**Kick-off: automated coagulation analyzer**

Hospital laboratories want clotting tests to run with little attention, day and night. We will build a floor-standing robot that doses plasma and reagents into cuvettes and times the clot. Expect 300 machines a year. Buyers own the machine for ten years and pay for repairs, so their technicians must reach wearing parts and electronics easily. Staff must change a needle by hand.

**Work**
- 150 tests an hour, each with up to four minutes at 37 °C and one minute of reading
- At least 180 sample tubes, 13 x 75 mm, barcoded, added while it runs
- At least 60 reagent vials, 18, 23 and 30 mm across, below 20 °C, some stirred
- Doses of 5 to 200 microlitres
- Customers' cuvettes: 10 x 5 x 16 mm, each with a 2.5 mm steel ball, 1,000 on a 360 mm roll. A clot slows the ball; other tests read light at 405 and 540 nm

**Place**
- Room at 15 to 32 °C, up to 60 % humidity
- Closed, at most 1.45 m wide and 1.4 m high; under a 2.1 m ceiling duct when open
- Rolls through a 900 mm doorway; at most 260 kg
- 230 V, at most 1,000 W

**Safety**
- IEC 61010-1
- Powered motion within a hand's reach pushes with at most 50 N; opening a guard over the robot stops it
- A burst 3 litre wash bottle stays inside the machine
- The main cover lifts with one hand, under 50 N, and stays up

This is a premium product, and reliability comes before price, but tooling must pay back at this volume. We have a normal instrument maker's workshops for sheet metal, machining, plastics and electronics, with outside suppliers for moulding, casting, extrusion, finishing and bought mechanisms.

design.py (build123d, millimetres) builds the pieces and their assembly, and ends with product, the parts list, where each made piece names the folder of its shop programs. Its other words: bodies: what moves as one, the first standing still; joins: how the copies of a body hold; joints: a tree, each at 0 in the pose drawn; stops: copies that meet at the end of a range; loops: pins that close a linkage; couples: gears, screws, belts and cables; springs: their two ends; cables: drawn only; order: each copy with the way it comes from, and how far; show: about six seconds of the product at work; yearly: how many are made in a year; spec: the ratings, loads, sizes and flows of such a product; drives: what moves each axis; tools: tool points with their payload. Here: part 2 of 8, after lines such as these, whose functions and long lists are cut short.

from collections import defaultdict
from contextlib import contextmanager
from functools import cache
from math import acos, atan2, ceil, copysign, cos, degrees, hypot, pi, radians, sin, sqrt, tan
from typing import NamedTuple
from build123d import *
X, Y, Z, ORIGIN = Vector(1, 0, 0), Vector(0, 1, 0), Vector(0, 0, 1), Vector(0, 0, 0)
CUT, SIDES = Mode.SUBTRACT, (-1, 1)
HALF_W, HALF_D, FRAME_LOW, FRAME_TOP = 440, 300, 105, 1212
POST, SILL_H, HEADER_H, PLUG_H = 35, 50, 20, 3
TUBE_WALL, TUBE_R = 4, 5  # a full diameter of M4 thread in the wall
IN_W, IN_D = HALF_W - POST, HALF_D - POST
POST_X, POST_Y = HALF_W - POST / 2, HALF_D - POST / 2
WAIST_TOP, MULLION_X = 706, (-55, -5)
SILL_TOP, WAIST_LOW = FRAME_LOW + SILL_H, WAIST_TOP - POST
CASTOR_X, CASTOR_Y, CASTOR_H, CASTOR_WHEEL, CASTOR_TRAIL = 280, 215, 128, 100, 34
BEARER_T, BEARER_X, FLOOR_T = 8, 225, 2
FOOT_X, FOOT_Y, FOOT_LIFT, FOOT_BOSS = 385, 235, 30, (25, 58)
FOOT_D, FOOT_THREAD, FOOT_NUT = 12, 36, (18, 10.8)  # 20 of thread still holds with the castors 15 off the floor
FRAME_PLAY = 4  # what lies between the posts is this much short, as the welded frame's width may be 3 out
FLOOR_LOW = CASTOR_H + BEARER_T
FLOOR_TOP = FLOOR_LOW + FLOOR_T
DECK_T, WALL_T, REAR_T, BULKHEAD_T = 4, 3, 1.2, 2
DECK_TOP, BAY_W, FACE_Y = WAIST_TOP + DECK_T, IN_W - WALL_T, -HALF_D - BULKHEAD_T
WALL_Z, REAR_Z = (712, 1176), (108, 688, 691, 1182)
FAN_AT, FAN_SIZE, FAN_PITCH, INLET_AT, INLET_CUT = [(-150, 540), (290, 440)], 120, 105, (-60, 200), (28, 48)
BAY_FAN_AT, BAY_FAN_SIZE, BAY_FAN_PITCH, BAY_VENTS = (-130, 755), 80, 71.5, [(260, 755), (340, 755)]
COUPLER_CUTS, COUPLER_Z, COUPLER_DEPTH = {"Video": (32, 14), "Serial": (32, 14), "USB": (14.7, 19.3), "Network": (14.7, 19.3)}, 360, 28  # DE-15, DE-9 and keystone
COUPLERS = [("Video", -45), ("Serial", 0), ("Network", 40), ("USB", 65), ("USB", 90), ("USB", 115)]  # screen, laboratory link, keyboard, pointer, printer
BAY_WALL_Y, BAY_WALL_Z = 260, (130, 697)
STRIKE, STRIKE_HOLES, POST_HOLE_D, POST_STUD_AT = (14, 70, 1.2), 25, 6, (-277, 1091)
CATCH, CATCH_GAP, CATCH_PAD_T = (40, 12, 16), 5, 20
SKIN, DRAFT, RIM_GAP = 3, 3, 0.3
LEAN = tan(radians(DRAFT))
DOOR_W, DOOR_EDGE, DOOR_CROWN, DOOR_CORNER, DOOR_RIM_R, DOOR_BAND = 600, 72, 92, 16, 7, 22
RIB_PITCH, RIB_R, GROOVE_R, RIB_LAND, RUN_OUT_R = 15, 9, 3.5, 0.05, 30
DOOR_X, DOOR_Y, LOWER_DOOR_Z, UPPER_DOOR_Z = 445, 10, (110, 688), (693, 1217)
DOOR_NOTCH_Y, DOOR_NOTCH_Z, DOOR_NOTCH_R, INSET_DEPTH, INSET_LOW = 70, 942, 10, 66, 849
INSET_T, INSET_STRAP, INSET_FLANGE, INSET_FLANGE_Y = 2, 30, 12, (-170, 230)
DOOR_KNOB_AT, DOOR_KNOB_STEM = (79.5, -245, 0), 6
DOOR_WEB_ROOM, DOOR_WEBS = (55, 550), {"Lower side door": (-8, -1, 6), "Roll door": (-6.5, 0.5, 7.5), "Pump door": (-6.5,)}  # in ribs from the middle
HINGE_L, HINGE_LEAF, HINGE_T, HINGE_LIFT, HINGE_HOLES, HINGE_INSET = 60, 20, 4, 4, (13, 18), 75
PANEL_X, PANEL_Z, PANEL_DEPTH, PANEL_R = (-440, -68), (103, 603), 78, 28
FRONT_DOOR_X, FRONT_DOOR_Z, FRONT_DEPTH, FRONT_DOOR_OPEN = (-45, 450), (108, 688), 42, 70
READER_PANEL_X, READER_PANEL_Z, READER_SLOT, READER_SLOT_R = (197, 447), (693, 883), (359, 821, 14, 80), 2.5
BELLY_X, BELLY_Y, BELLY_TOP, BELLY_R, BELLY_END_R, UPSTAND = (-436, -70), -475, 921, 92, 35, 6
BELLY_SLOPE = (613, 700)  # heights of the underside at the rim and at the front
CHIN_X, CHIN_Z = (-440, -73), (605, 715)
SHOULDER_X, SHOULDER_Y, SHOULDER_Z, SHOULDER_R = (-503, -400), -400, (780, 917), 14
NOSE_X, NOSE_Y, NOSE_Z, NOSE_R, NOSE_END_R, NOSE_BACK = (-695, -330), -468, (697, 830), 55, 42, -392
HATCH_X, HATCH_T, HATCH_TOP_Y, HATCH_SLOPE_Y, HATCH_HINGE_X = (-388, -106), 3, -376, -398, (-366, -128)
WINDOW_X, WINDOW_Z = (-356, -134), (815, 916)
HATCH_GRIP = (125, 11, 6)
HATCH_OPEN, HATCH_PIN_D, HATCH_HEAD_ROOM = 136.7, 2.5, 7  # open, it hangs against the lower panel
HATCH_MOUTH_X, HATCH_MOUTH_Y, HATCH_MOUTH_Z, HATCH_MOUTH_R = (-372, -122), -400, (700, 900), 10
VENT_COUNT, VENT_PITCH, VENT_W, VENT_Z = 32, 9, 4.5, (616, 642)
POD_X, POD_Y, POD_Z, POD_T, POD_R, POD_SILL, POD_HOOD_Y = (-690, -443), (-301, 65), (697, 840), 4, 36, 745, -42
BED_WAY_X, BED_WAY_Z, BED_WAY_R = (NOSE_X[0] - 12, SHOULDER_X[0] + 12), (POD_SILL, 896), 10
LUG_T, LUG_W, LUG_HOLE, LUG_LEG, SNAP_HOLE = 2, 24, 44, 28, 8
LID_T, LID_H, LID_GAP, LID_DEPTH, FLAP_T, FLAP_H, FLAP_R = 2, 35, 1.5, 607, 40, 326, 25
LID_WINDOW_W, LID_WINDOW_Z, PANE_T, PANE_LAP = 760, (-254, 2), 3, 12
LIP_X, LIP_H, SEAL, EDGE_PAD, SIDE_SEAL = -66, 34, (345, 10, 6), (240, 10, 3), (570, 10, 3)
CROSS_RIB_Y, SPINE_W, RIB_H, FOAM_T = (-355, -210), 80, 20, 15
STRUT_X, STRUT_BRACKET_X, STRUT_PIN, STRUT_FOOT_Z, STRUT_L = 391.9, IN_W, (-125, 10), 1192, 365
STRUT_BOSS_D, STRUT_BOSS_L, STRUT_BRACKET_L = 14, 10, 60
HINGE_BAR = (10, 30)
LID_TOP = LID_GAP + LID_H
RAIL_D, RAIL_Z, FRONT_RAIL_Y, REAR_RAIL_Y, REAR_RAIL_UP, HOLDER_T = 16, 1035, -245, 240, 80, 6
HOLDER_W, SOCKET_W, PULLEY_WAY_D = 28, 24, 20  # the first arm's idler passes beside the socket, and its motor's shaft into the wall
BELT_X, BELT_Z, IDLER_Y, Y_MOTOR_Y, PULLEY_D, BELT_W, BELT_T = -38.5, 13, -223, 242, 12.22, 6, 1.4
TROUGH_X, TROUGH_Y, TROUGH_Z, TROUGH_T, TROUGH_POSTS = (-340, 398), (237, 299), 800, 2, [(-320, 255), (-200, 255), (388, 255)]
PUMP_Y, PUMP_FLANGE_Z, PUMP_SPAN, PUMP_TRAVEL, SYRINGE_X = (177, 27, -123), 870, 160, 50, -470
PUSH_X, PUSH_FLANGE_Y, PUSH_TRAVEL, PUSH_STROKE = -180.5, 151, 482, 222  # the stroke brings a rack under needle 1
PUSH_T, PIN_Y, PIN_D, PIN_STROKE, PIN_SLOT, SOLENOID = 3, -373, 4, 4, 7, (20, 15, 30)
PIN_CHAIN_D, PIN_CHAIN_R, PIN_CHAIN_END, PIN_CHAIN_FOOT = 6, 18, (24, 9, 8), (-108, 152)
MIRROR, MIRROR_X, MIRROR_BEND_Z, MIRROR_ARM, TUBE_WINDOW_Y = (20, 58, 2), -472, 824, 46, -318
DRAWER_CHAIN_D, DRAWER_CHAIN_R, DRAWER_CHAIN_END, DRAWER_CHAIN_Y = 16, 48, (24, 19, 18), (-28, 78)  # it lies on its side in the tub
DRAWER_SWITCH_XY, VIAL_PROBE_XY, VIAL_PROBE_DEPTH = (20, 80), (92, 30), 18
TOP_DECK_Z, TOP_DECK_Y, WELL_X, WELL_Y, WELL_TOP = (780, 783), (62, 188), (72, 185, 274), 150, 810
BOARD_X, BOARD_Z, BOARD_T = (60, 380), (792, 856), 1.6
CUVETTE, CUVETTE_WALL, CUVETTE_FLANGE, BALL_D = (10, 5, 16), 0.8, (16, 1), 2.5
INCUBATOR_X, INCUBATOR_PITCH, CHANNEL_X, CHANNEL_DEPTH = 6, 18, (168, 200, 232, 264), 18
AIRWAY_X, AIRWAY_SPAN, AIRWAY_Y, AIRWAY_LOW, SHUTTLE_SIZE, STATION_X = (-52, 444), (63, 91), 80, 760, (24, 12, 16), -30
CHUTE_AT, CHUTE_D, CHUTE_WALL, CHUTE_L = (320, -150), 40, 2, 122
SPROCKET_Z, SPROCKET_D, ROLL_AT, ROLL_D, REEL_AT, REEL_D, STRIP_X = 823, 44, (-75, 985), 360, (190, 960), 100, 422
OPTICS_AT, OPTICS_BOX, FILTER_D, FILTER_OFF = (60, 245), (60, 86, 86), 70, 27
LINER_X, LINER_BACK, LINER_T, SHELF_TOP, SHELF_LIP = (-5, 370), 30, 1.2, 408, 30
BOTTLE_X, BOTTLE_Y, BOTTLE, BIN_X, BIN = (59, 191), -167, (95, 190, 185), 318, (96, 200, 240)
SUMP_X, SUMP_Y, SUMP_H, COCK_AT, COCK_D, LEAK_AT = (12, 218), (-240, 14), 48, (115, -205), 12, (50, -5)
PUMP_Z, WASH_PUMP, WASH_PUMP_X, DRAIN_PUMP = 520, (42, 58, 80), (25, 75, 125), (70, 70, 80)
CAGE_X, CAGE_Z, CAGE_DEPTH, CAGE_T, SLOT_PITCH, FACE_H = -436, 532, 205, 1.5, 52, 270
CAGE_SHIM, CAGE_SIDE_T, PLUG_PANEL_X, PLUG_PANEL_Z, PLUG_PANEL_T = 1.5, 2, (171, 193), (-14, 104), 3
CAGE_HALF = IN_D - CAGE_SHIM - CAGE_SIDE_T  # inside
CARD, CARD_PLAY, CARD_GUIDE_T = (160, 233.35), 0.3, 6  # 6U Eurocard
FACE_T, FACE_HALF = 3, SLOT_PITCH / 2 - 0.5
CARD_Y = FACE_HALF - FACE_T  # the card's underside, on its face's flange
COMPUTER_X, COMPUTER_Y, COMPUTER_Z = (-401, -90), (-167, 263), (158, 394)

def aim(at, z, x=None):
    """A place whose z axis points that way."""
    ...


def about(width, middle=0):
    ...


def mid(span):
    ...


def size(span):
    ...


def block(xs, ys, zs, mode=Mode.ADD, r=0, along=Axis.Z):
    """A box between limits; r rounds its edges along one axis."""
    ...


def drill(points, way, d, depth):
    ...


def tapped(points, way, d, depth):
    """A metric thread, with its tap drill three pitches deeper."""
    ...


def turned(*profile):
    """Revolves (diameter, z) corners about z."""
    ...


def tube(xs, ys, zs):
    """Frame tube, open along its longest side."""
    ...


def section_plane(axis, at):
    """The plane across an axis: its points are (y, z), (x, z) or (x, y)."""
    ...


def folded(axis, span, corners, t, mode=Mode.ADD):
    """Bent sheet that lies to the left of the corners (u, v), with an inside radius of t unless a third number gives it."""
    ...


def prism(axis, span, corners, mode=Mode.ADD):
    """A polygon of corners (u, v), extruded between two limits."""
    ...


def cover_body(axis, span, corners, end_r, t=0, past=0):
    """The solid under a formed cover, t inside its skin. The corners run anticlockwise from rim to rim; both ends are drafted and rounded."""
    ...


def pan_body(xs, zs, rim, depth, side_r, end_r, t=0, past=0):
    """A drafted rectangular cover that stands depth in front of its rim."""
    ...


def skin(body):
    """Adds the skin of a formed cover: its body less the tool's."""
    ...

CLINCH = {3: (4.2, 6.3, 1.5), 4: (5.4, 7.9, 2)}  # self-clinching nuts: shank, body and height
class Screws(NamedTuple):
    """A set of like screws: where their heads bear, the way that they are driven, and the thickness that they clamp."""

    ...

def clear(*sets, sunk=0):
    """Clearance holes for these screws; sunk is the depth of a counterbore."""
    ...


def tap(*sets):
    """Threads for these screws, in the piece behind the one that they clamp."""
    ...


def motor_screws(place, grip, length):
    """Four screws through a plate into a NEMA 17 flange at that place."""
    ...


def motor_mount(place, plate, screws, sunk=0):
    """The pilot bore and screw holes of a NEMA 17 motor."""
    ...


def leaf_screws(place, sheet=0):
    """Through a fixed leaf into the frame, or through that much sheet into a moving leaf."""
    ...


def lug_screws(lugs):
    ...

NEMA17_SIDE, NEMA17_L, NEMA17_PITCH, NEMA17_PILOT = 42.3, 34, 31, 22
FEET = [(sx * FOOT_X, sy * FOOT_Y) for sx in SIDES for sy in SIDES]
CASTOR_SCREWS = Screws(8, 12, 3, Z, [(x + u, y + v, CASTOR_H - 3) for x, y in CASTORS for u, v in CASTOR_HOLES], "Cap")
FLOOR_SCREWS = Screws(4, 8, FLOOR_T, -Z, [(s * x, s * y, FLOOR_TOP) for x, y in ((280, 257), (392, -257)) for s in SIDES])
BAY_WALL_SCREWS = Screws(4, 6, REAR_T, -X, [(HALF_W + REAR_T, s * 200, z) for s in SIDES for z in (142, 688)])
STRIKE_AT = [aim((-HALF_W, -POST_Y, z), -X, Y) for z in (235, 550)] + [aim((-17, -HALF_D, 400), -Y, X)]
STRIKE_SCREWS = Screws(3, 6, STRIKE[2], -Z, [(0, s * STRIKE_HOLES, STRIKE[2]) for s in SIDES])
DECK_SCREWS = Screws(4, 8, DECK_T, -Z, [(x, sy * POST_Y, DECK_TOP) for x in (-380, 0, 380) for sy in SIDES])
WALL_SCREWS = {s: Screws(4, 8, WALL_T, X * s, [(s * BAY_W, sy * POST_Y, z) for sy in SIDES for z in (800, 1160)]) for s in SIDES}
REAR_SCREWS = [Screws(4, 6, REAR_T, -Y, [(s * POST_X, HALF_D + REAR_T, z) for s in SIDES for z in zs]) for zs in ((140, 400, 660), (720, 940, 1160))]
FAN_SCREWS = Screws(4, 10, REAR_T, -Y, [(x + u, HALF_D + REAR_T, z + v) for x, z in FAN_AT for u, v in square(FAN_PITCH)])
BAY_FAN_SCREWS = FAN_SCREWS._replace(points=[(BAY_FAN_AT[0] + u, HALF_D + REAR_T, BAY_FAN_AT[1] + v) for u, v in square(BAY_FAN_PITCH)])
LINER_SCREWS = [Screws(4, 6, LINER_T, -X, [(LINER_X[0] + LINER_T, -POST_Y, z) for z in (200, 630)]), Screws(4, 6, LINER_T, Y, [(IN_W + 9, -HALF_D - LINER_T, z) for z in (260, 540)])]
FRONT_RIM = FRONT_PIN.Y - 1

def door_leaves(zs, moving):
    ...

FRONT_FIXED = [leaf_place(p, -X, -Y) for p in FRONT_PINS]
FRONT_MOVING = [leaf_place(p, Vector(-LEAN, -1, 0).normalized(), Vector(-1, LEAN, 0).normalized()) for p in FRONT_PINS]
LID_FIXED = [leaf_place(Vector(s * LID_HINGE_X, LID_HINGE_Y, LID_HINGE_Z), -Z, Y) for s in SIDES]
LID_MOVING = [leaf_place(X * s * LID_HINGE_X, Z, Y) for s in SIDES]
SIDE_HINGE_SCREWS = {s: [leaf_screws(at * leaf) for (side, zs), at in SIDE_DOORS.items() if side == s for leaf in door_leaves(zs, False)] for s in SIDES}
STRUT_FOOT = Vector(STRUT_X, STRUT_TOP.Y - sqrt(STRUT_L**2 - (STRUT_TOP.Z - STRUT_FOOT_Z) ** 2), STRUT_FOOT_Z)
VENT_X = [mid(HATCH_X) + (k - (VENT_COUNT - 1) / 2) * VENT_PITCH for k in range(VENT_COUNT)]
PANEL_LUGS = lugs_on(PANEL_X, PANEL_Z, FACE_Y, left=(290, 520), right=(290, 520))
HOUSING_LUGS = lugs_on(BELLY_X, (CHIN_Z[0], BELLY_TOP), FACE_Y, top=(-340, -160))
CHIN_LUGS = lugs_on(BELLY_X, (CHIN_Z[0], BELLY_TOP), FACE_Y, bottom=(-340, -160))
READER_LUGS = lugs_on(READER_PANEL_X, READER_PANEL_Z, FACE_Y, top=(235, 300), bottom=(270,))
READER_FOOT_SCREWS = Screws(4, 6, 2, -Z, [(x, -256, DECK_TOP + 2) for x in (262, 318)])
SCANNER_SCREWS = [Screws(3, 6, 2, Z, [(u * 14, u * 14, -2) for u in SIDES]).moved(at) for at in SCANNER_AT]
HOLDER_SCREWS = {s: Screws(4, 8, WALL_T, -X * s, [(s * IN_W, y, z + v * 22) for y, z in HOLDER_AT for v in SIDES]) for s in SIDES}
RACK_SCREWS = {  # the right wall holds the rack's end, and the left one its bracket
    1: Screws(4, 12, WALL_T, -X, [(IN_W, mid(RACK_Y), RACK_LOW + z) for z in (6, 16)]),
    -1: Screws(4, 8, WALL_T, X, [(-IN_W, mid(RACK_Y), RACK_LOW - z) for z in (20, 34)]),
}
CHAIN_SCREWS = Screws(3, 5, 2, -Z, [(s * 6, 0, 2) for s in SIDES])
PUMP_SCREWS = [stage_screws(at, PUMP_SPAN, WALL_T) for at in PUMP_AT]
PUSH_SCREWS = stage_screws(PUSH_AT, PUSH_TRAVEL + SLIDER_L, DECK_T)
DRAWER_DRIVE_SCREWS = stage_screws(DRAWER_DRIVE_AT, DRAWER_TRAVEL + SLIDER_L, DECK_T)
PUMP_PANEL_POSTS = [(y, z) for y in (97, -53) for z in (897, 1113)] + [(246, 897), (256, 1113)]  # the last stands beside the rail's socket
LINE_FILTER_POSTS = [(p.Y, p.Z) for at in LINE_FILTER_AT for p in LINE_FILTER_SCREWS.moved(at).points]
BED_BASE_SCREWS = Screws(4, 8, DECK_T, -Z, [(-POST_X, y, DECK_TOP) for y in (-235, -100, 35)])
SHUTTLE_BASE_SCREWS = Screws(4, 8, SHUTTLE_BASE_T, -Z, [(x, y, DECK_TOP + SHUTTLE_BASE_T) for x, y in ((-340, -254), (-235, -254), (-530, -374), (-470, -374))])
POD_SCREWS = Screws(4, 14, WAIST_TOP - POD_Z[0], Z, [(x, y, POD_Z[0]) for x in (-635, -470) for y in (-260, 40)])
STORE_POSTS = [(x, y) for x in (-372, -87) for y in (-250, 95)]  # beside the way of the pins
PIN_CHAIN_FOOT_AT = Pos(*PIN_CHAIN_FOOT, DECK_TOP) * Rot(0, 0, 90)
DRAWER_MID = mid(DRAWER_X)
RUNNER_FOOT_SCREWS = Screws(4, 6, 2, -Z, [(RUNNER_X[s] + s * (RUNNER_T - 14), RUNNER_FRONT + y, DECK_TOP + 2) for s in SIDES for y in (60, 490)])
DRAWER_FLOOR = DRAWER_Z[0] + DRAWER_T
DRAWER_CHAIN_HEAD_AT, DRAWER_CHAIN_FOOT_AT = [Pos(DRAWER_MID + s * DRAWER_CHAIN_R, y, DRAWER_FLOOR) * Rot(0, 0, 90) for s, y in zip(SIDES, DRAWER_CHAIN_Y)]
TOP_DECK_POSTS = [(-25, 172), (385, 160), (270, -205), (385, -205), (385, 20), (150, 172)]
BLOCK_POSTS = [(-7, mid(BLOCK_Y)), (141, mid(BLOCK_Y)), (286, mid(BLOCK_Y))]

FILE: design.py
SHUTTLE_SENSOR_AT = [Vector(x, AIRWAY_Y + SHUTTLE_SIZE[1] / 2 + 0.5, AIRWAY_LOW + 12) for x in (STATION_X, STRIP_X)]
CUVETTE_SENSOR_AT = Vector(STRIP_X, AIRWAY_Y + CUVETTE[1] / 2 + 1, TOP_DECK_Z[1] + 8)
BOARD_POSTS = [(x, z) for x in (BOARD_X[0] + 6, mid(CHANNEL_X[1:3]), BOARD_X[1] - 6) for z in (BOARD_Z[0] + 10, BOARD_Z[1] - 10)]
SPROCKET_AT = aim((BAY_W, AIRWAY_Y, SPROCKET_Z), X)
SPROCKET_SCREWS = motor_screws(SPROCKET_AT, WALL_T, 6)._replace(head="Button")
SPINDLE_SCREWS = Screws(4, 10, WALL_T, X, [(BAY_W, *ROLL_AT), (BAY_W, *REEL_AT)])
OPTICS_PLACE = Pos(*OPTICS_AT, DECK_TOP)
FILTER_AT = aim((-OPTICS_BOX[0] / 2, 0, OPTICS_BOX[2] / 2), X)
FILTER_SCREWS = motor_screws(FILTER_AT, 5, 8)._replace(head="Button")
OPTICS_SCREWS = Screws(4, 10, DECK_T, Z, [(s * 15, -s * 12, -DECK_T) for s in SIDES])
OPTICS_LID_SCREWS = Screws(3, 6, 1.5, -Z, [(s * (OPTICS_BOX[0] / 2 - 4), s * (OPTICS_BOX[1] / 2 - 4), OPTICS_BOX[2] + 1.5) for s in SIDES])
PHOTOMETER_AT, PHOTOMETER, PHOTOMETER_HOLES = (320, 238), (120, 60), [(u * 54, v * 24) for u in SIDES for v in SIDES]
HOOD_X, HOOD_W, HOOD_H, HOOD_ROOM, HOOD_HOLES = (-36, 18), 14, 14, (8.5, 5.5), [(-32, 0), (14, 0)]
HOOD_SCREWS = Screws(3, 8, BOARD_T, Z, [(u, v, 0) for u, v in HOOD_HOLES])

# Lower bays; the cage's origin lies in the middle of its mouth
CAGE_AT = Pos(CAGE_X, 0, CAGE_Z)
SLOT_Y = [(4.5 - k) * SLOT_PITCH for k in range(10)]
SHELF_Z = CARD[1] / 2 + CARD_PLAY + CARD_GUIDE_T / 2
CAGE_SCREWS = {s: Screws(4, 8, CAGE_SIDE_T + CAGE_SHIM, Y * s, [(CAGE_X + 18, s * CAGE_HALF, CAGE_Z + v * 108) for v in SIDES]) for s in SIDES}
CARD_GUIDE_X = 95
CARD_GUIDE_SCREWS = Screws(3, 8, CAGE_T, -Z, [(CARD_GUIDE_X + u * 40, v * 230, SHELF_Z + CAGE_T) for u in SIDES for v in SIDES])
CARD_SCREWS = Screws(3, 5, BOARD_T, Y, [(16, CARD_Y - BOARD_T, s * 85) for s in SIDES])
FACE_SCREWS = Screws(3, 6, FACE_T, X, [(-FACE_T, u * 15, v * 130) for u in SIDES for v in SIDES])
SHELF_FACE_SCREWS = FACE_SCREWS._replace(points=[(x, slot + y, z) for slot in SLOT_Y for x, y, z in FACE_SCREWS.points if z > 0])
BACKPLANE, BACKPLANE_HOLES = (334, 70), [(u, v * 29) for u in (-128, -23, 82, 134) for v in SIDES]
BACKPLANE_AT, BACKPLANE_X = (CARD_Y + 71, -70), 177.5
FUSE_PANEL_SCREWS = Screws(4, 6, 1.5, -Y, [(-418, -IN_D + 1.5, z) for z in (176, 384)])
COMPUTER_POSTS = [(y, z) for y in (230, -84) for z in (202, 314)]
UNITS = {  # bought units on the floor: middle, size and grams
    "Computer": ((mid(COMPUTER_X), 42), (size(COMPUTER_X), 410, 252), 9500),
    "Power supply": ((-220, -212), (250, 63, 127), 2300),
    "Chiller": ((250, 175), (200, 150, 190), 7500),
    "Vacuum pump": ((70, 210), (130, 80, 100), 2600),
    "Contactor": ((-40, 120), (60, 45, 75), 280),
    "Terminal strip": ((-376, -216), (52, 92, 40), 260),
}
UNIT_HOLES = {"Computer": [(u, v * 150) for u in (40, 135) for v in SIDES], "Power supply": [(20, 0), (105, 0)], "Chiller": [(u, v * 55) for u in (-85, -40) for v in SIDES], "Vacuum pump": [(u * 50, v * 28) for u in SIDES for v in SIDES], "Contactor": [(-20, 0), (20, 0)]}
UNIT_SCREWS = {name: Screws(4, 8, FLOOR_T, Z, [(x + u, y + v, FLOOR_LOW) for u, v in UNIT_HOLES[name]]) for name, ((x, y), _, _) in UNITS.items() if name in UNIT_HOLES}
STRIP_FOOT, EARTH_AT, EARTH_LUG, RESERVOIR_AT = (12, 4.2), (-60, 215), (0.8, 18), (60, 110)
RESERVOIR, RESERVOIR_FOOT, RESERVOIR_PLACE = (84, 170, 20), 10, Pos(*RESERVOIR_AT, FLOOR_TOP)
RESERVOIR_SCREWS = Screws(4, 8, FLOOR_T, Z, [(s * 25, 0, -FLOOR_T) for s in SIDES])
STRIP_SCREWS = Screws(4, 12, STRIP_FOOT[1] + FLOOR_T, -Z, [(UNITS["Terminal strip"][0][0], UNITS["Terminal strip"][0][1] + s * 40, FLOOR_TOP + STRIP_FOOT[1]) for s in SIDES])
EARTH_SCREW, NUT_H = Screws(4, 10, FLOOR_T, Z, [(*EARTH_AT, FLOOR_LOW)]), 3.2
ARM_CONTACTOR_AT = Pos(-5, -58, 0)  # from the first
*WASH_PUMP_AT, DRAIN_PUMP_AT = [aim((x, LINER_BACK - LINER_T, PUMP_Z), -Y, X) for x in (*WASH_PUMP_X, BOTTLE_X[1])]  # inside the liner, so that every joint drips into the tray
LINER_PUMP_SCREWS = Screws(4, 6, LINER_T, Z, [(0, s * 22, -LINER_T) for s in SIDES])

# Ways for cables and tubes, each lined by a grommet
PUMP_WAY, LOADER_WAY, TRUNK_WAY, WASH_WAY, BLOCK_WAY, ROLL_WAY = (-215, 228), (-172, 225), (-330, 170), (62, 160), (120, 185), (340, 120)
DRAWER_WAY = DRAWER_MID + DRAWER_CHAIN_R, 135
DECK_WAYS = PUMP_WAY, LOADER_WAY, TRUNK_WAY, WASH_WAY, BLOCK_WAY, ROLL_WAY, DRAWER_WAY
LEFT_WALL_WAYS = TUBE_WAY, LEAD_WAY, AIR_WAY = (190, 1150), (140, 740), (240, 740)
LINER_WAYS, AIRWAY_WAY, WAY_D = [(x, 650) for x in BOTTLE_X], (140, 740), 32
DECK_SLOT_Y, DECK_SLOTS, ROLL_LEAD_Y, PICKUP_OUT, TUBE_HOLE_Z, TRAP_HOLE = 168, [(76, 138), (160, 362)], 125, 4.5, 1140, (-180, 1020)
ROLL_LEAD_X, LEAD_WAY_D, PUMP_PANEL_WAYS, TUBE_WAY_D = BAY_W - NEMA17_L + 6, 16, [TRAP_HOLE, *[(y, TUBE_HOLE_Z) for y in PUMP_Y]], 10

# Sockets: heights on a card's rear edge, and places along the other boards
BUS_PLUG, TRUNK_PLUG, FOURTH_PLUG = BACKPLANE_AT[1], 20, 75
D_SUBS = {25: TRUNK_PLUG, 9: FOURTH_PLUG}  # by poles; every card has both
BACKPLANE_TERMINALS, PHOTODIODE_X = (-76, 29), (-24, -14, -4, 6)
CHANNEL_PLUG, HEATER_PLUG_X, SUPPLY_PLUG_X, LINK_PLUG_X = 7, 92, BLOCK_WAY[0], 352
LID_SWITCH_AT = aim((0, -IN_D, FRAME_TOP - HEADER_H / 2), Y)
HATCH_SWITCH_AT = aim((-200, -448, 768), -Y)
DOOR_SWITCH_AT = aim((9 - HALF_W, -IN_D, 1105), Y, Z)
DRAWER_SWITCH_AT = Pos(*DRAWER_SWITCH_XY, DRAWER_FLOOR)
SWITCH_SCREWS = Screws(3, 16, 12, -Z, [(s * 16, 0, 12) for s in SIDES], "Cap")
LID_SWITCH_SCREWS, HATCH_SWITCH_SCREWS = SWITCH_SCREWS.moved(LID_SWITCH_AT), SWITCH_SCREWS.moved(HATCH_SWITCH_AT)
DOOR_SWITCH_SCREWS, DRAWER_SWITCH_SCREWS = SWITCH_SCREWS.moved(DOOR_SWITCH_AT), SWITCH_SCREWS.moved(DRAWER_SWITCH_AT)
DRAWER_POSTS = [(p.X, p.Y, DECK_TOP) for p in DRAWER_SWITCH_SCREWS.points + CHAIN_SCREWS.moved(DRAWER_CHAIN_FOOT_AT).points]  # under its switch and its chain's end
AIR_VALVE_AT = aim((-IN_W, -228, 1098), -X, Z)
AIR_PORT = (AIR_VALVE_AT * Pos(0, 21, 20)).position
AIR_VALVE_SCREWS = Screws(4, 8, WALL_T, Z, [(s * 28, 10, -WALL_T) for s in SIDES]).moved(AIR_VALVE_AT)


# ---------------------------------------------------------------- frame


def post(sx, sy):
    tube(about(POST, sx * POST_X), about(POST, sy * POST_Y), (FRAME_LOW, FRAME_TOP - PLUG_H))
    drill([(sx * POST_X, sy * HALF_D, FRAME_TOP - 11)], -Y * sy, 6, TUBE_WALL)  # vents
    drill([(sx * HALF_W, sy * POST_Y, FRAME_LOW + 25)], -X * sx, 6, TUBE_WALL)
    tap(WALL_SCREWS[sx])


def make_front_left_post():
    with BuildPart() as part:
        post(-1, -1)
        tap(CAGE_SCREWS[-1], FUSE_PANEL_SCREWS, DOOR_SWITCH_SCREWS, *[STRIKE_SCREWS.moved(at) for at in STRIKE_AT[:2]])
        drill([(-HALF_W, y, z) for y, z in ((-285, 1200), POST_STUD_AT, (-277, 987))], X, POST_HOLE_D, TUBE_WALL)
    return part.part


def make_front_right_post():
    with BuildPart() as part:
        post(1, -1)
        tap(LINER_SCREWS[1], *map(leaf_screws, FRONT_FIXED))
    return part.part


def make_rear_left_post():
    with BuildPart() as part:
        post(-1, 1)
        tap(CAGE_SCREWS[1], *REAR_SCREWS, *SIDE_HINGE_SCREWS[-1])
        drill([(-HALF_W, 289, 680)], X, POST_HOLE_D, TUBE_WALL)
    return part.part


def make_rear_right_post():
    with BuildPart() as part:
        post(1, 1)
        tap(*REAR_SCREWS, *SIDE_HINGE_SCREWS[1])
    return part.part


def make_long_sill():
    with BuildPart() as part:
        tube((-IN_W, IN_W), about(POST), (0, SILL_H))
        drill([(20, -POST / 2, SILL_H / 2)], Y, 6, TUBE_WALL)  # vent
    return part.part


def make_side_sill():
    with BuildPart() as part:
        tube(about(POST), (-IN_D, IN_D), (0, SILL_H))
        drill([ORIGIN], Z, 6, TUBE_WALL)  # vent
        tap(BAY_WALL_SCREWS.moved(Pos(-POST_X, 0, -FRAME_LOW)))
    return part.part


def make_waist_rail():
    with BuildPart() as part:
        tube((-IN_W, IN_W), about(POST), (-POST, 0))
        tap(DECK_SCREWS.moved(Pos(0, POST_Y, -WAIST_TOP)))
    return part.part


def make_side_rail():
    with BuildPart() as part:
        tube(about(POST), (-IN_D, IN_D), (-POST, 0))
        drill([(-POST / 2, -82, -10)], X, POST_HOLE_D, TUBE_WALL)  # vent
        tap(BAY_WALL_SCREWS.moved(Pos(-POST_X, 0, -WAIST_TOP)))
    return part.part


def make_loader_rail():
    with BuildPart() as part:
        tube(about(POST), (-IN_D, IN_D), (-POST, 0))
        tap(BED_BASE_SCREWS.moved(Pos(POST_X, 0, -WAIST_TOP)))
    return part.part


def make_strut_rail():
    with BuildPart() as part:
        tube(about(POST), (-IN_D, IN_D), (-POST, 0))
        drill([(-POST / 2, STRUT_FOOT.Y, STRUT_FOOT_Z - FRAME_TOP)], X, 6, POST)  # for the pin that locates the boss while it is welded; through both walls, so that the rail fits either side
    return part.part


def make_rail_boss():
    """Welded on at z = 0; the strut's pin screws into it."""
    with BuildPart() as part:
        turned((5, 0), (STRUT_BOSS_D, 0), (STRUT_BOSS_D, STRUT_BOSS_L - 1), (STRUT_BOSS_D - 2, STRUT_BOSS_L), (5, STRUT_BOSS_L))
    return part.part


def make_lid_boss():
    """The same in aluminium, to be welded to the lid."""
    return make_rail_boss()


def make_hinge_rail():
    with BuildPart() as part:
        tube((-IN_W, IN_W), about(POST), (-POST, 0))
        tap(*[leaf_screws(Pos(0, -POST_Y, -FRAME_TOP) * leaf) for leaf in LID_FIXED])
    return part.part


def make_header():
    with BuildPart() as part:
        tube((-IN_W, IN_W), about(POST), (-HEADER_H, 0))
        tap(LID_SWITCH_SCREWS.moved(Pos(0, POST_Y, -FRAME_TOP)))
    return part.part


def make_mullion():
    with BuildPart() as part:
        tube(MULLION_X, (-HALF_D, -IN_D), (SILL_TOP, WAIST_LOW))
        tap(LINER_SCREWS[0], STRIKE_SCREWS.moved(STRIKE_AT[2]))
        drill([(-15, -HALF_D, z) for z in (170, 540)], Y, POST_HOLE_D, TUBE_WALL)
    return part.part


def make_strike_plate():
    w, h, t = STRIKE
    with BuildPart() as part:
        block(about(w), about(h), (0, t), r=2)
        clear(STRIKE_SCREWS)
    return part.part


def make_castor_bearer():
    with BuildPart() as part:
        block((BEARER_X, IN_W), (-IN_D, IN_D), (CASTOR_H, FLOOR_LOW), r=4)
        tap(CASTOR_SCREWS, FLOOR_SCREWS, STRIP_SCREWS.moved(Rot(0, 0, 180)))
        drill([(x, y, CASTOR_H) for x, y in FEET], Z, FOOT_D + 2, BEARER_T)
    return part.part


def make_foot_boss():
    d, h = FOOT_BOSS
    with BuildPart() as part:
        turned((FOOT_D, 0), (d - 2, 0), (d, 1), (d, h), (FOOT_D + 1, h), (FOOT_D + 1, FOOT_THREAD), (FOOT_D, FOOT_THREAD))
    return part.part


def make_bulkhead():
    """Shuts the mains bay from the post to the mullion, and carries the left front covers, the tube reader and its mirror."""
    ys = (FACE_Y, -HALF_D)
    with BuildPart() as part:
        block((-HALF_W + 8, PANEL_X[1] - 4), ys, (FRAME_LOW + 12, 914), r=6, along=Axis.Y)
        block((-IN_W, PANEL_X[1] - 4), ys, (900, BELLY_TOP + UPSTAND), r=3, along=Axis.Y)  # stands up behind the loader housing
        block((PANEL_X[1] - 20, MULLION_X[0] + 7), ys, (FRAME_LOW + 12, WAIST_LOW + 19), r=6, along=Axis.Y)
        block((-494, -HALF_W + 20), ys, (850, 900), r=6, along=Axis.Y)
        block((-IN_W + 1, -80), ys, (WAIST_TOP - 6, 856), CUT, 3, Axis.Y)
        folded("x", about(MIRROR[0] + 4, MIRROR_X), [(FACE_Y, 860), (FACE_Y, MIRROR_BEND_Z), (FACE_Y - MIRROR_ARM, MIRROR_BEND_Z - MIRROR_ARM)], BULKHEAD_T)
        clear(lug_screws(HOUSING_LUGS), SCANNER_SCREWS[1])
        drill(lug_screws(PANEL_LUGS + CHIN_LUGS).points, -Y, SNAP_HOLE, BULKHEAD_T)
    return part.part


def make_door_rest():
    with BuildPart() as part:
        block((MULLION_X[0] - 8, MULLION_X[1] - 20), (-HALF_D - 46, -IN_D - 5), (FRAME_LOW - 4, FRAME_LOW), r=4)
    return part.part


def make_floor():
    with BuildPart() as part:
        block(about(2 * IN_W - FRAME_PLAY), (1 - IN_D, IN_D - 1), (FLOOR_LOW, FLOOR_TOP), r=6)
        block(about(size(SUMP_X) + 4, mid(SUMP_X)), about(size(SUMP_Y) + 4, mid(SUMP_Y)), (FLOOR_LOW, FLOOR_TOP), CUT, 8)
        clear(FLOOR_SCREWS, STRIP_SCREWS, EARTH_SCREW, RESERVOIR_SCREWS.moved(RESERVOIR_PLACE), *UNIT_SCREWS.values(), UNIT_SCREWS["Contactor"].moved(ARM_CONTACTOR_AT))
        drill([(x, y, FLOOR_LOW) for x, y, _ in CASTOR_SCREWS.points], Z, 10, FLOOR_T)  # over the tips of the castors' screws
    return part.part


def make_deck():
    with BuildPart() as part:
        block(about(2 * IN_W - FRAME_PLAY), (2 - HALF_D, HALF_D - 2), (WAIST_TOP, DECK_TOP), r=4)
        block((PUSH_X - 35, PIN_CHAIN_FOOT[0] + 14), (PIN_Y - 5, 0), (WAIST_TOP, DECK_TOP), r=4)  # a tongue under the store's stage and chain
        clear(DECK_SCREWS, PUSH_SCREWS, DRAWER_DRIVE_SCREWS, OPTICS_SCREWS.moved(OPTICS_PLACE))
        tap(SHUTTLE_BASE_SCREWS, RUNNER_FOOT_SCREWS, READER_FOOT_SCREWS, CHAIN_SCREWS.moved(PIN_CHAIN_FOOT_AT))
        tapped([(x, y, DECK_TOP) for x, y in STORE_POSTS + TOP_DECK_POSTS + BLOCK_POSTS + TROUGH_POSTS], -Z, 4, DECK_T)
        tapped([(PHOTOMETER_AT[0] + u, PHOTOMETER_AT[1] + v, DECK_TOP) for u, v in PHOTOMETER_HOLES] + DRAWER_POSTS, -Z, 3, DECK_T)
        drill([(x, y, DECK_TOP) for x, y in DECK_WAYS], -Z, WAY_D, DECK_T)
        drill([(*CHUTE_AT, DECK_TOP)], -Z, CHUTE_D + 2, DECK_T)
    return part.part


def side_wall(s):
    block((s * BAY_W, s * IN_W), (6 - HALF_D, HALF_D - 4), WALL_Z, r=3, along=Axis.X)
    clear(WALL_SCREWS[s], HOLDER_SCREWS[s], RACK_SCREWS[s])


def make_left_wall():
    with BuildPart() as part:
        side_wall(-1)
        clear(*PUMP_SCREWS)
        tapped([(-IN_W, y, z) for y, z in PUMP_PANEL_POSTS + LINE_FILTER_POSTS], X, 3, WALL_T)
        clear(AIR_VALVE_SCREWS)
        drill([(-IN_W, y, z) for y, z in LEFT_WALL_WAYS], X, WAY_D, WALL_T)
        drill([(-IN_W, Y_MOTOR_Y, RAIL_Z + BELT_Z)], X, PULLEY_WAY_D, WALL_T)
    return part.part


def make_right_wall():
    with BuildPart() as part:
        side_wall(1)
        motor_mount(SPROCKET_AT, WALL_T, SPROCKET_SCREWS)
        clear(SPINDLE_SCREWS)
        drill([(BAY_W, *AIRWAY_WAY)], X, WAY_D, WALL_T)
        block((BAY_W, IN_W), about(size(AIRWAY_SPAN) + 4, mid(AIRWAY_SPAN)), (AIRWAY_LOW - 2, TOP_DECK_Z[1] + 2), CUT, 1.5, Axis.X)
    return part.part


def make_bay_wall():
    """Shuts off the mains and the fans behind the lower right door."""
    with BuildPart() as part:
        block((HALF_W, HALF_W + REAR_T), about(2 * BAY_WALL_Y), BAY_WALL_Z, r=4, along=Axis.X)
        clear(BAY_WALL_SCREWS)
    return part.part


def rear_panel(zs, screws):
    block((3 - HALF_W, HALF_W - 3), (HALF_D, HALF_D + REAR_T), zs, r=4, along=Axis.Y)
    clear(screws)


def make_upper_rear_panel():
    with BuildPart() as part:
        rear_panel(REAR_Z[2:], REAR_SCREWS[1])
        clear(BAY_FAN_SCREWS)
        with BuildSketch(section_plane("y", HALF_D)):  # under the trough, room air in at the right and out by the fan
            with Locations(BAY_FAN_AT, *BAY_VENTS):
                with GridLocations(0, 9, 1, 7):
                    SlotOverall(62, 5)
        extrude(amount=2 * REAR_T, both=True, mode=CUT)
    return part.part


def make_lower_rear_panel():
    with BuildPart() as part:
        rear_panel(REAR_Z[:2], REAR_SCREWS[0])
        clear(FAN_SCREWS)
        with BuildSketch(section_plane("y", HALF_D)):
            with Locations(*FAN_AT, (-300, 260), (100, 260)):
                with GridLocations(0, 9, 1, 11):
                    SlotOverall(90, 5)
            with Locations(INLET_AT):
                RectangleRounded(*INLET_CUT, 1)
            for kind, x in COUPLERS:
                with Locations((x, COUPLER_Z)):
                    RectangleRounded(*COUPLER_CUTS[kind], 1)
        extrude(amount=2 * REAR_T, both=True, mode=CUT)
    return part.part


# ---------------------------------------------------------------- covers and doors


def door_plan(t=0, past=0):
    """A side door seen from above: two drafted returns and a crowned face."""
    half, edge = DOOR_W / 2 - t, DOOR_EDGE - t
    with BuildSketch() as plan:
        with BuildLine():
            front, rear = (edge, LEAN * edge - half), (edge, half - LEAN * edge)
            Polyline(front, (-past, -half - LEAN * past), (-past, half + LEAN * past), rear)
            ThreePointArc(front, (DOOR_CROWN - t, 0), rear)
        make_face()
        fillet(plan.vertices().group_by(Axis.X)[-1], DOOR_CORNER - t)
    return plan.sketch


def door_grooves(height, t):
    """The grooves between the ribs; they run out at the plain band along each return."""
    crown = door_plan().edges().filter_by(GeomType.CIRCLE)
    with BuildLine() as way:
        add(crown)
        for end in sorted([e @ k for e in crown for k in (0, 1)], key=lambda p: p.X)[:2]:
            s = copysign(1, end.Y)
            back = Vector(-1, s * LEAN).normalized()
            straight = Line(end, end + back * (end.X - DOOR_BAND - 17))
            JernArc(straight @ 1, back, RUN_OUT_R, -40 * s)
    path = way.wire()
    start, heading = path @ 0, path % 0
    out = heading.cross(Z) * (1 if start.Y < 0 else -1)
    count = int((height - 2 * DOOR_CROWN * LEAN - 2 * DOOR_RIM_R) // RIB_PITCH)
    low = -count * RIB_PITCH / 2
    drop = sqrt((RIB_R + GROOVE_R) ** 2 - (RIB_PITCH / 2) ** 2)
    share, centre = (RIB_R - t) / (RIB_R + GROOVE_R), RIB_LAND - RIB_R
    at = lambda depth, z: start + out * depth + Z * z
    crest = lambda k: at(RIB_LAND - t, low + k * RIB_PITCH)
    flank = lambda k, s: at(centre + share * drop, low + (k + s * share / 2) * RIB_PITCH)
    with BuildLine() as wave:
        for k in range(count):
            ThreePointArc(flank(k, 1), at(centre + drop - GROOVE_R - t, low + (k + 0.5) * RIB_PITCH), flank(k + 1, -1))
            if k:
                ThreePointArc(flank(k, -1), crest(k), flank(k, 1))
        TangentArc(crest(0), flank(0, 1), tangent=Z)
        TangentArc(crest(count), flank(count, -1), tangent=-Z)
        Polyline(crest(0), at(SKIN, low), at(SKIN, -low), crest(count))
    return Solid.sweep(Face(wave.wire()), path)

@cache
def side_door_body(zs, t=0, past=0):
    half = size(zs) / 2 - t
    plan = door_plan(t, past)
    with BuildPart() as body:
        extrude(plan, half + 20, both=True)
        prism("y", (-DOOR_W, DOOR_W), [(x, s * (half - x * LEAN)) for x, s in ((-50, -1), (150, -1), (150, 1), (-50, 1))], Mode.INTERSECT)
        ends = [f for f in body.faces() if abs(f.normal_at().Z) > 0.9]
        fillet([e for f in ends for e in f.edges() if e.center().X > 1 - past], DOOR_RIM_R - t)
        add(door_grooves(size(zs), t), mode=CUT)
    return body.part


@cache
def side_door(zs):
    with BuildPart() as part:
        skin(lambda *inside: side_door_body(zs, *inside))
        clear(*[leaf_screws(leaf, SKIN) for leaf in door_leaves(zs, True)])
    return part.part


def make_lower_side_door():
    with BuildPart() as part:
        add(side_door(LOWER_DOOR_Z))
        drill([DOOR_KNOB_AT], -X, DOOR_KNOB_STEM + 0.1, 8)
    return part.part


def make_roll_door():
    return side_door(UPPER_DOOR_Z)


def make_pump_door():
    """The upper left door, notched over the rack bed; it hangs with its own z downward."""
    with BuildPart() as part:
        add(side_door(UPPER_DOOR_Z))
        block((-1, DOOR_CROWN + 1), (-DOOR_W, DOOR_NOTCH_Y - DOOR_Y), (mid(UPPER_DOOR_Z) - DOOR_NOTCH_Z, DOOR_W), CUT, DOOR_NOTCH_R, Axis.X)
    return part.part


def make_door_web():
    """Bonded inside one of a side door's ribs, from return to return."""
    deep, wide = DOOR_WEB_ROOM
    with BuildPart() as part:
        extrude(door_plan(SKIN + 0.15, -2), SKIN / 2, both=True)
        block((-deep, deep), about(wide), about(SKIN), CUT, 12)
    return part.part


def make_door_inset():
    """The plain apron in the pump door's notch, in the door's coordinates. A flanged strap runs on to the rear, and a tab is bonded inside each return."""
    half, zs = DOOR_W / 2 - SKIN, (mid(UPPER_DOOR_Z) - DOOR_NOTCH_Z + 1, mid(UPPER_DOOR_Z) - INSET_LOW)
    front, rear = lambda x: (x, x * LEAN - half), lambda x: (x, half - x * LEAN)
    apron = [front(2), (*front(INSET_DEPTH), 8)]
    with BuildPart() as part:
        folded("z", zs, [*apron, (INSET_DEPTH, DOOR_NOTCH_Y - DOOR_Y - 4)], INSET_T)
        folded("z", (zs[0] - 90, zs[0]), [front(2), front(DOOR_BAND - 2)], INSET_T)
        folded("z", (zs[0], zs[0] + INSET_STRAP), [(INSET_DEPTH, 0), (INSET_DEPTH, INSET_FLANGE_Y[1] + 10), rear(DOOR_BAND - 2), rear(2)], INSET_T)
        folded("y", INSET_FLANGE_Y, [(INSET_DEPTH - INSET_FLANGE - INSET_T, zs[0] - 3 * INSET_T), (INSET_DEPTH, zs[0] - 3 * INSET_T), (INSET_DEPTH, zs[0] + 5)], INSET_T)
    return part.part


def trim_rim():
    """A front cover stands on its lugs, with its rim just off the bulkhead."""
    block(about(4 * HALF_W), (FACE_Y - RIM_GAP, FACE_Y + 1), (0, FRAME_TOP), CUT)


def lower_panel_body(*inside):
    return pan_body(PANEL_X, PANEL_Z, FACE_Y, PANEL_DEPTH, PANEL_R, 7, *inside)


def make_lower_panel():
    with BuildPart() as part:
        skin(lower_panel_body)
        trim_rim()
    return part.part


def front_door_body(*inside):
    return pan_body(FRONT_DOOR_X, FRONT_DOOR_Z, FRONT_RIM, FRONT_DEPTH, 8, 6, *inside)


def make_front_door():
    with BuildPart() as part:
        skin(front_door_body)
        clear(*[leaf_screws(leaf, SKIN) for leaf in FRONT_MOVING])
    return part.part


def make_catch_pad():
    """Brings the front door's catch over its strike plate."""
    with BuildPart() as part:
        block(about(CATCH[0]), (0, CATCH_PAD_T), (0, CATCH[2]))
    return part.part


def reader_panel_body(*inside):
    return pan_body(READER_PANEL_X, READER_PANEL_Z, FACE_Y, FRONT_DEPTH, 7, 5, *inside)


def make_reader_panel():
    x, z, w, h = READER_SLOT
    with BuildPart() as part:
        skin(reader_panel_body)
        block(about(w, x), (FACE_Y - 10, FACE_Y - 60), about(h, z), CUT, READER_SLOT_R, Axis.Y)
    return part.part


def make_reader_window():
    x, z, w, h = READER_SLOT
    with BuildPart() as part:
        block(about(w + 20, x), about(PANE_T, FACE_Y - FRONT_DEPTH + SKIN + PANE_T / 2), about(h + 20, z), r=3, along=Axis.Y)
    return part.part


def make_reader_bracket():
    x, z, w, h = READER_SLOT
    with BuildPart() as part:
        folded("x", (250, 330), [(FACE_Y, 760), (FACE_Y, DECK_TOP), (-244, DECK_TOP)], 2)
        block((218, 396), (FACE_Y, -HALF_D), (DECK_TOP + 8, 872), r=4, along=Axis.Y)
        block(about(w, x), (FACE_Y, -HALF_D), about(h - 20, z), CUT, 2, Axis.Y)
        clear(lug_screws(READER_LUGS), READER_FOOT_SCREWS, SCANNER_SCREWS[0])
    return part.part


def make_cover_lug():
    with BuildPart() as part:
        folded("y", about(LUG_W), [(LUG_LEG * LEAN, LUG_LEG), (0, 0), (LUG_HOLE + 8, 0)], LUG_T)
        drill([(LUG_HOLE, 0, 0)], Z, CLINCH[4][0], LUG_T)
    return part.part


BELLY = [(FACE_Y, BELLY_TOP), (BELLY_Y, BELLY_TOP - (FACE_Y - BELLY_Y) * LEAN, BELLY_R), (BELLY_Y, BELLY_SLOPE[1], BELLY_R), (FACE_Y, BELLY_SLOPE[0])]


def drafted(zs, front, r):
    """Side view of a drafted bulge on the loader housing."""
    lean = (FACE_Y - front) * LEAN
    return [(FACE_Y, zs[1]), (front, zs[1] - lean, r), (front, zs[0] + lean, r), (FACE_Y, zs[0])]


@cache
def loader_housing_body(t=0, past=0):
    """Belly, chin, shoulder and nose, formed as one."""
    with BuildPart() as body:
        add(cover_body("x", BELLY_X, BELLY, BELLY_END_R, t, past))
        add(pan_body(CHIN_X, CHIN_Z, FACE_Y, PANEL_DEPTH, PANEL_R, 7, t, past))
        add(cover_body("x", SHOULDER_X, drafted(SHOULDER_Z, SHOULDER_Y, SHOULDER_R + 2), SHOULDER_R, t, past))
        add(cover_body("x", NOSE_X, drafted(NOSE_Z, NOSE_Y, NOSE_R), NOSE_END_R, t, past))
    return body.part


def make_loader_housing():
    with BuildPart() as part:
        skin(loader_housing_body)
        trim_rim()
        block(BED_WAY_X, (NOSE_BACK, FACE_Y + 1), BED_WAY_Z, CUT, BED_WAY_R, Axis.Y)
        block(HATCH_MOUTH_X, (BELLY_Y - 1, HATCH_MOUTH_Y), HATCH_MOUTH_Z, CUT, HATCH_MOUTH_R, Axis.Y)
        with BuildSketch(section_plane("y", FACE_Y - PANEL_DEPTH)):
            with Locations(*[(x, mid(VENT_Z)) for x in VENT_X]):
                SlotOverall(size(VENT_Z), VENT_W, rotation=90)
        extrude(amount=2 * SKIN, both=True, mode=CUT)
        for at in HATCH_HINGE_AT:
            clear(KNUCKLE_SCREWS.moved(at))
            drill(HATCH_LEAF_SCREWS.moved(at).points, -SLOPE_OUT, HATCH_HEAD_ROOM, SKIN)
    return part.part


def make_nose_back():
    with BuildPart() as part:
        block((NOSE_X[0] + 40, SHOULDER_X[0] - 4), (NOSE_BACK, NOSE_BACK + SKIN), (798, NOSE_Z[1] - (FACE_Y - NOSE_BACK) * LEAN), r=2, along=Axis.Y)
    return part.part


SLOPE = Vector(0, BELLY_Y - FACE_Y, size(BELLY_SLOPE)).normalized()  # up the belly's underside
SLOPE_OUT = X.cross(SLOPE)
HATCH_EDGE = Vector(0, FACE_Y, BELLY_SLOPE[0]) + SLOPE * ((HATCH_SLOPE_Y - FACE_Y) / SLOPE.Y)
HATCH_PIN = HATCH_EDGE + (SLOPE_OUT - SLOPE) * HINGE_LIFT
HATCH_HINGE_AT = [aim(HATCH_PIN + X * x, SLOPE.cross(SLOPE_OUT), SLOPE) for x in HATCH_HINGE_X]
KNUCKLE_SCREWS = Screws(3, 6, SKIN, Y, [(-9, -HINGE_LIFT - SKIN, s * 12) for s in SIDES])  # from inside
HATCH_LEAF_SCREWS = Screws(3, 6, HATCH_T, Y, [(12, -HINGE_LIFT, s * 5) for s in SIDES])


def hatch_sheet(xs):
    """Sheet that lies on the belly."""
    corners = [(HATCH_EDGE.Y, HATCH_EDGE.Z), BELLY[2], BELLY[1], (HATCH_TOP_Y, BELLY_TOP - (FACE_Y - HATCH_TOP_Y) * LEAN)]
    folded("x", xs, corners, HATCH_T)


def hatch_window_room(play):
    """The window's outline, square to the bent sheet: a sector of the upper bend and the flat below it."""
    centre = Vector(BELLY_Y + BELLY_R, BELLY[1][1] + BELLY_R * (LEAN - hypot(1, LEAN)))
    rise = acos((WINDOW_Z[1] - centre.Y) / (BELLY_R + HATCH_T)) + play / BELLY_R
    tip = centre + Vector(-sin(rise), cos(rise)) * 2 * BELLY_R
    return [(centre.X, WINDOW_Z[0] + play), (centre.X, centre.Y), (tip.X, tip.Y), (BELLY_Y - 20, tip.Y), (BELLY_Y - 20, WINDOW_Z[0] + play)]


def make_hatch():
    with BuildPart() as part:
        hatch_sheet(HATCH_X)
        prism("x", WINDOW_X, hatch_window_room(0), CUT)
        clear(*[HATCH_LEAF_SCREWS.moved(at) for at in HATCH_HINGE_AT])
    return part.part


def make_hatch_window():
    with BuildPart() as part:
        hatch_sheet(about(size(WINDOW_X) - 0.1, mid(WINDOW_X)))
        prism("x", HATCH_X, hatch_window_room(0.05), Mode.INTERSECT)
    return part.part


HATCH_GRIP_AT = aim((mid(HATCH_X), HATCH_TOP_Y, BELLY_TOP - (FACE_Y - HATCH_TOP_Y) * LEAN), Z - Y * LEAN) * Pos(0, -HATCH_GRIP[1] / 2, HATCH_T)


def make_hatch_grip():
    w, d, h = HATCH_GRIP
    with BuildPart() as part:
        block(about(w), about(d), (0, h), r=3)
    return part.part


def make_bed_cover():
    """A trough under the rack bed, with a hood over its rear end."""
    with BuildPart() as part:
        folded("y", POD_Y, [(SHOULDER_X[0] - 14, POD_Z[1]), (POD_X[0], POD_Z[1], POD_R), (POD_X[0], POD_Z[0], POD_R), (POD_X[1], POD_Z[0])], POD_T)
        block((POD_X[0] - 1, POD_X[1]), (POD_Y[0], POD_HOOD_Y), (POD_SILL, POD_Z[1] + 1), CUT)
        clear(POD_SCREWS._replace(grip=POD_T))
    return part.part


def make_bed_end():
    with BuildPart() as part:
        with BuildSketch(section_plane("y", POD_Y[1])) as end:
            with Locations((POD_X[0] + POD_T, POD_Z[0] + POD_T)):
                Rectangle(SHOULDER_X[0] - 14 - POD_X[0] - POD_T, size(POD_Z) - 2 * POD_T, align=Align.MIN)
            fillet(end.vertices().group_by(Axis.X)[0], POD_R)
        extrude(amount=POD_T)
    return part.part


# ---------------------------------------------------------------- lid, shut, about its hinge

LID_Y, LID_IN = (-LID_DEPTH, -HINGE_LIFT), HALF_W - LID_T
FLAP_Y, FLAP_LOW, LID_UNDER = -LID_DEPTH - FLAP_T, LID_TOP - FLAP_H, LID_TOP - LID_T
HINGE_BAR_Y, LID_HINGE_SCREWS = LID_Y[1] - LID_T - HINGE_BAR[0], [leaf_screws(leaf, LID_T + HINGE_BAR[0]) for leaf in LID_MOVING]


def make_lid_top():
    corner = 2 * LID_T + 1
    with BuildPart() as part:
        folded("y", about(size(LID_Y) - 2 * corner, mid(LID_Y)), [(HALF_W, LID_GAP), (HALF_W, LID_TOP), (-HALF_W, LID_TOP), (-HALF_W, LID_GAP)], LID_T)
        folded("x", about(2 * (HALF_W - corner)), [(LID_Y[1], LID_GAP), (LID_Y[1], LID_TOP), (LID_Y[0], LID_TOP), (LID_Y[0], LID_GAP)], LID_T)
        clear(*LID_HINGE_SCREWS)
    return part.part


def make_hinge_bar():
    """Welded to the rear flange and to both sides, it spreads the struts' thrust over the whole lid."""
    with BuildPart() as part:
        block((-LID_IN, LID_IN), (HINGE_BAR_Y, HINGE_BAR_Y + HINGE_BAR[0]), (LID_UNDER - LID_T - HINGE_BAR[1], LID_UNDER - LID_T))
        clear(*LID_HINGE_SCREWS)
    return part.part


def make_lid_front():
    outline = [(LID_Y[0], LID_TOP - 14), (LID_Y[0], LID_TOP), (FLAP_Y, LID_TOP, FLAP_R), (FLAP_Y, FLAP_LOW), (LID_Y[0] - 6, FLAP_LOW)]
    with BuildPart() as part:
        folded("x", (-LID_IN, LID_IN), outline, LID_T)
        folded("x", (LIP_X, LID_IN), [(FLAP_Y + 10, FLAP_LOW), (LID_Y[0] - LID_T, FLAP_LOW), (LID_Y[0] - LID_T, FLAP_LOW - LIP_H)], LID_T)
        block(about(LID_WINDOW_W), about(10, FLAP_Y), LID_WINDOW_Z, CUT, 4, Axis.Y)
    return part.part


def make_lid_cheek():
    with BuildPart() as part:
        with BuildSketch(section_plane("x", -LID_T / 2)) as cheek:
            with Locations((FLAP_Y, FLAP_LOW)):
                Rectangle(FLAP_T, FLAP_H, align=Align.MIN)
            fillet(cheek.vertices().group_by(Axis.X)[0].sort_by(Axis.Y)[-1], FLAP_R + LID_T)
            fillet(cheek.vertices().group_by(Axis.X)[0].sort_by(Axis.Y)[0], 2 * LID_T)
        extrude(amount=LID_T)
    return part.part


def make_lid_window():
    with BuildPart() as part:
        block(about(LID_WINDOW_W + 2 * PANE_LAP), (FLAP_Y + LID_T, FLAP_Y + LID_T + PANE_T), (LID_WINDOW_Z[0] - PANE_LAP, LID_WINDOW_Z[1] + 7), r=4, along=Axis.Y)
    return part.part


def make_cross_rib():
    low = LID_UNDER - RIB_H
    with BuildPart() as part:
        folded("x", about(2 * LID_IN - 8), [(CROSS_RIB_Y[0], LID_UNDER), (CROSS_RIB_Y[0], low), (CROSS_RIB_Y[1], low), (CROSS_RIB_Y[1], LID_UNDER)], LID_T)
    return part.part


def make_spine_rib():
    low, xs = LID_UNDER - RIB_H, about(SPINE_W)
    with BuildPart() as part:
        folded("y", (LID_Y[0] + 5, CROSS_RIB_Y[0]), [(xs[0], LID_UNDER), (xs[0], low), (xs[1], low), (xs[1], LID_UNDER)], LID_T)
    return part.part


def make_front_lid_pad():
    with BuildPart() as part:
        block(about(LID_IN - SPINE_W / 2 - 8), (LID_Y[0] + 5, CROSS_RIB_Y[0] - 3), (LID_UNDER - FOAM_T, LID_UNDER), r=2)
    return part.part


def make_rear_lid_pad():
    with BuildPart() as part:
        block(about(2 * LID_IN - 8), (CROSS_RIB_Y[1] + 3, HINGE_BAR_Y - 2), (LID_UNDER - FOAM_T, LID_UNDER), r=2)
        for s in SIDES:
            block((s * (STRUT_X + 3), s * HALF_W), about(STRUT_BRACKET_L + 8, STRUT_PIN[0]), (0, LID_TOP), CUT, 2)
    return part.part


def make_strut_bracket():
    """A channel welded to the lid's top and side; there is one for each strut."""
    side = LID_IN - STRUT_BRACKET_X
    with BuildPart() as part:
        folded("y", about(STRUT_BRACKET_L), [(side, LID_UNDER - 22), (side, LID_UNDER), (0, LID_UNDER), (0, LID_GAP)], 3)
        drill([(0, 0, STRUT_PIN[1])], X, 6, 3)
    return part.part


def foam_strip(length, width, thick):
    with BuildPart() as part:
        block(about(length), about(width), (-thick, 0))
    return part.part
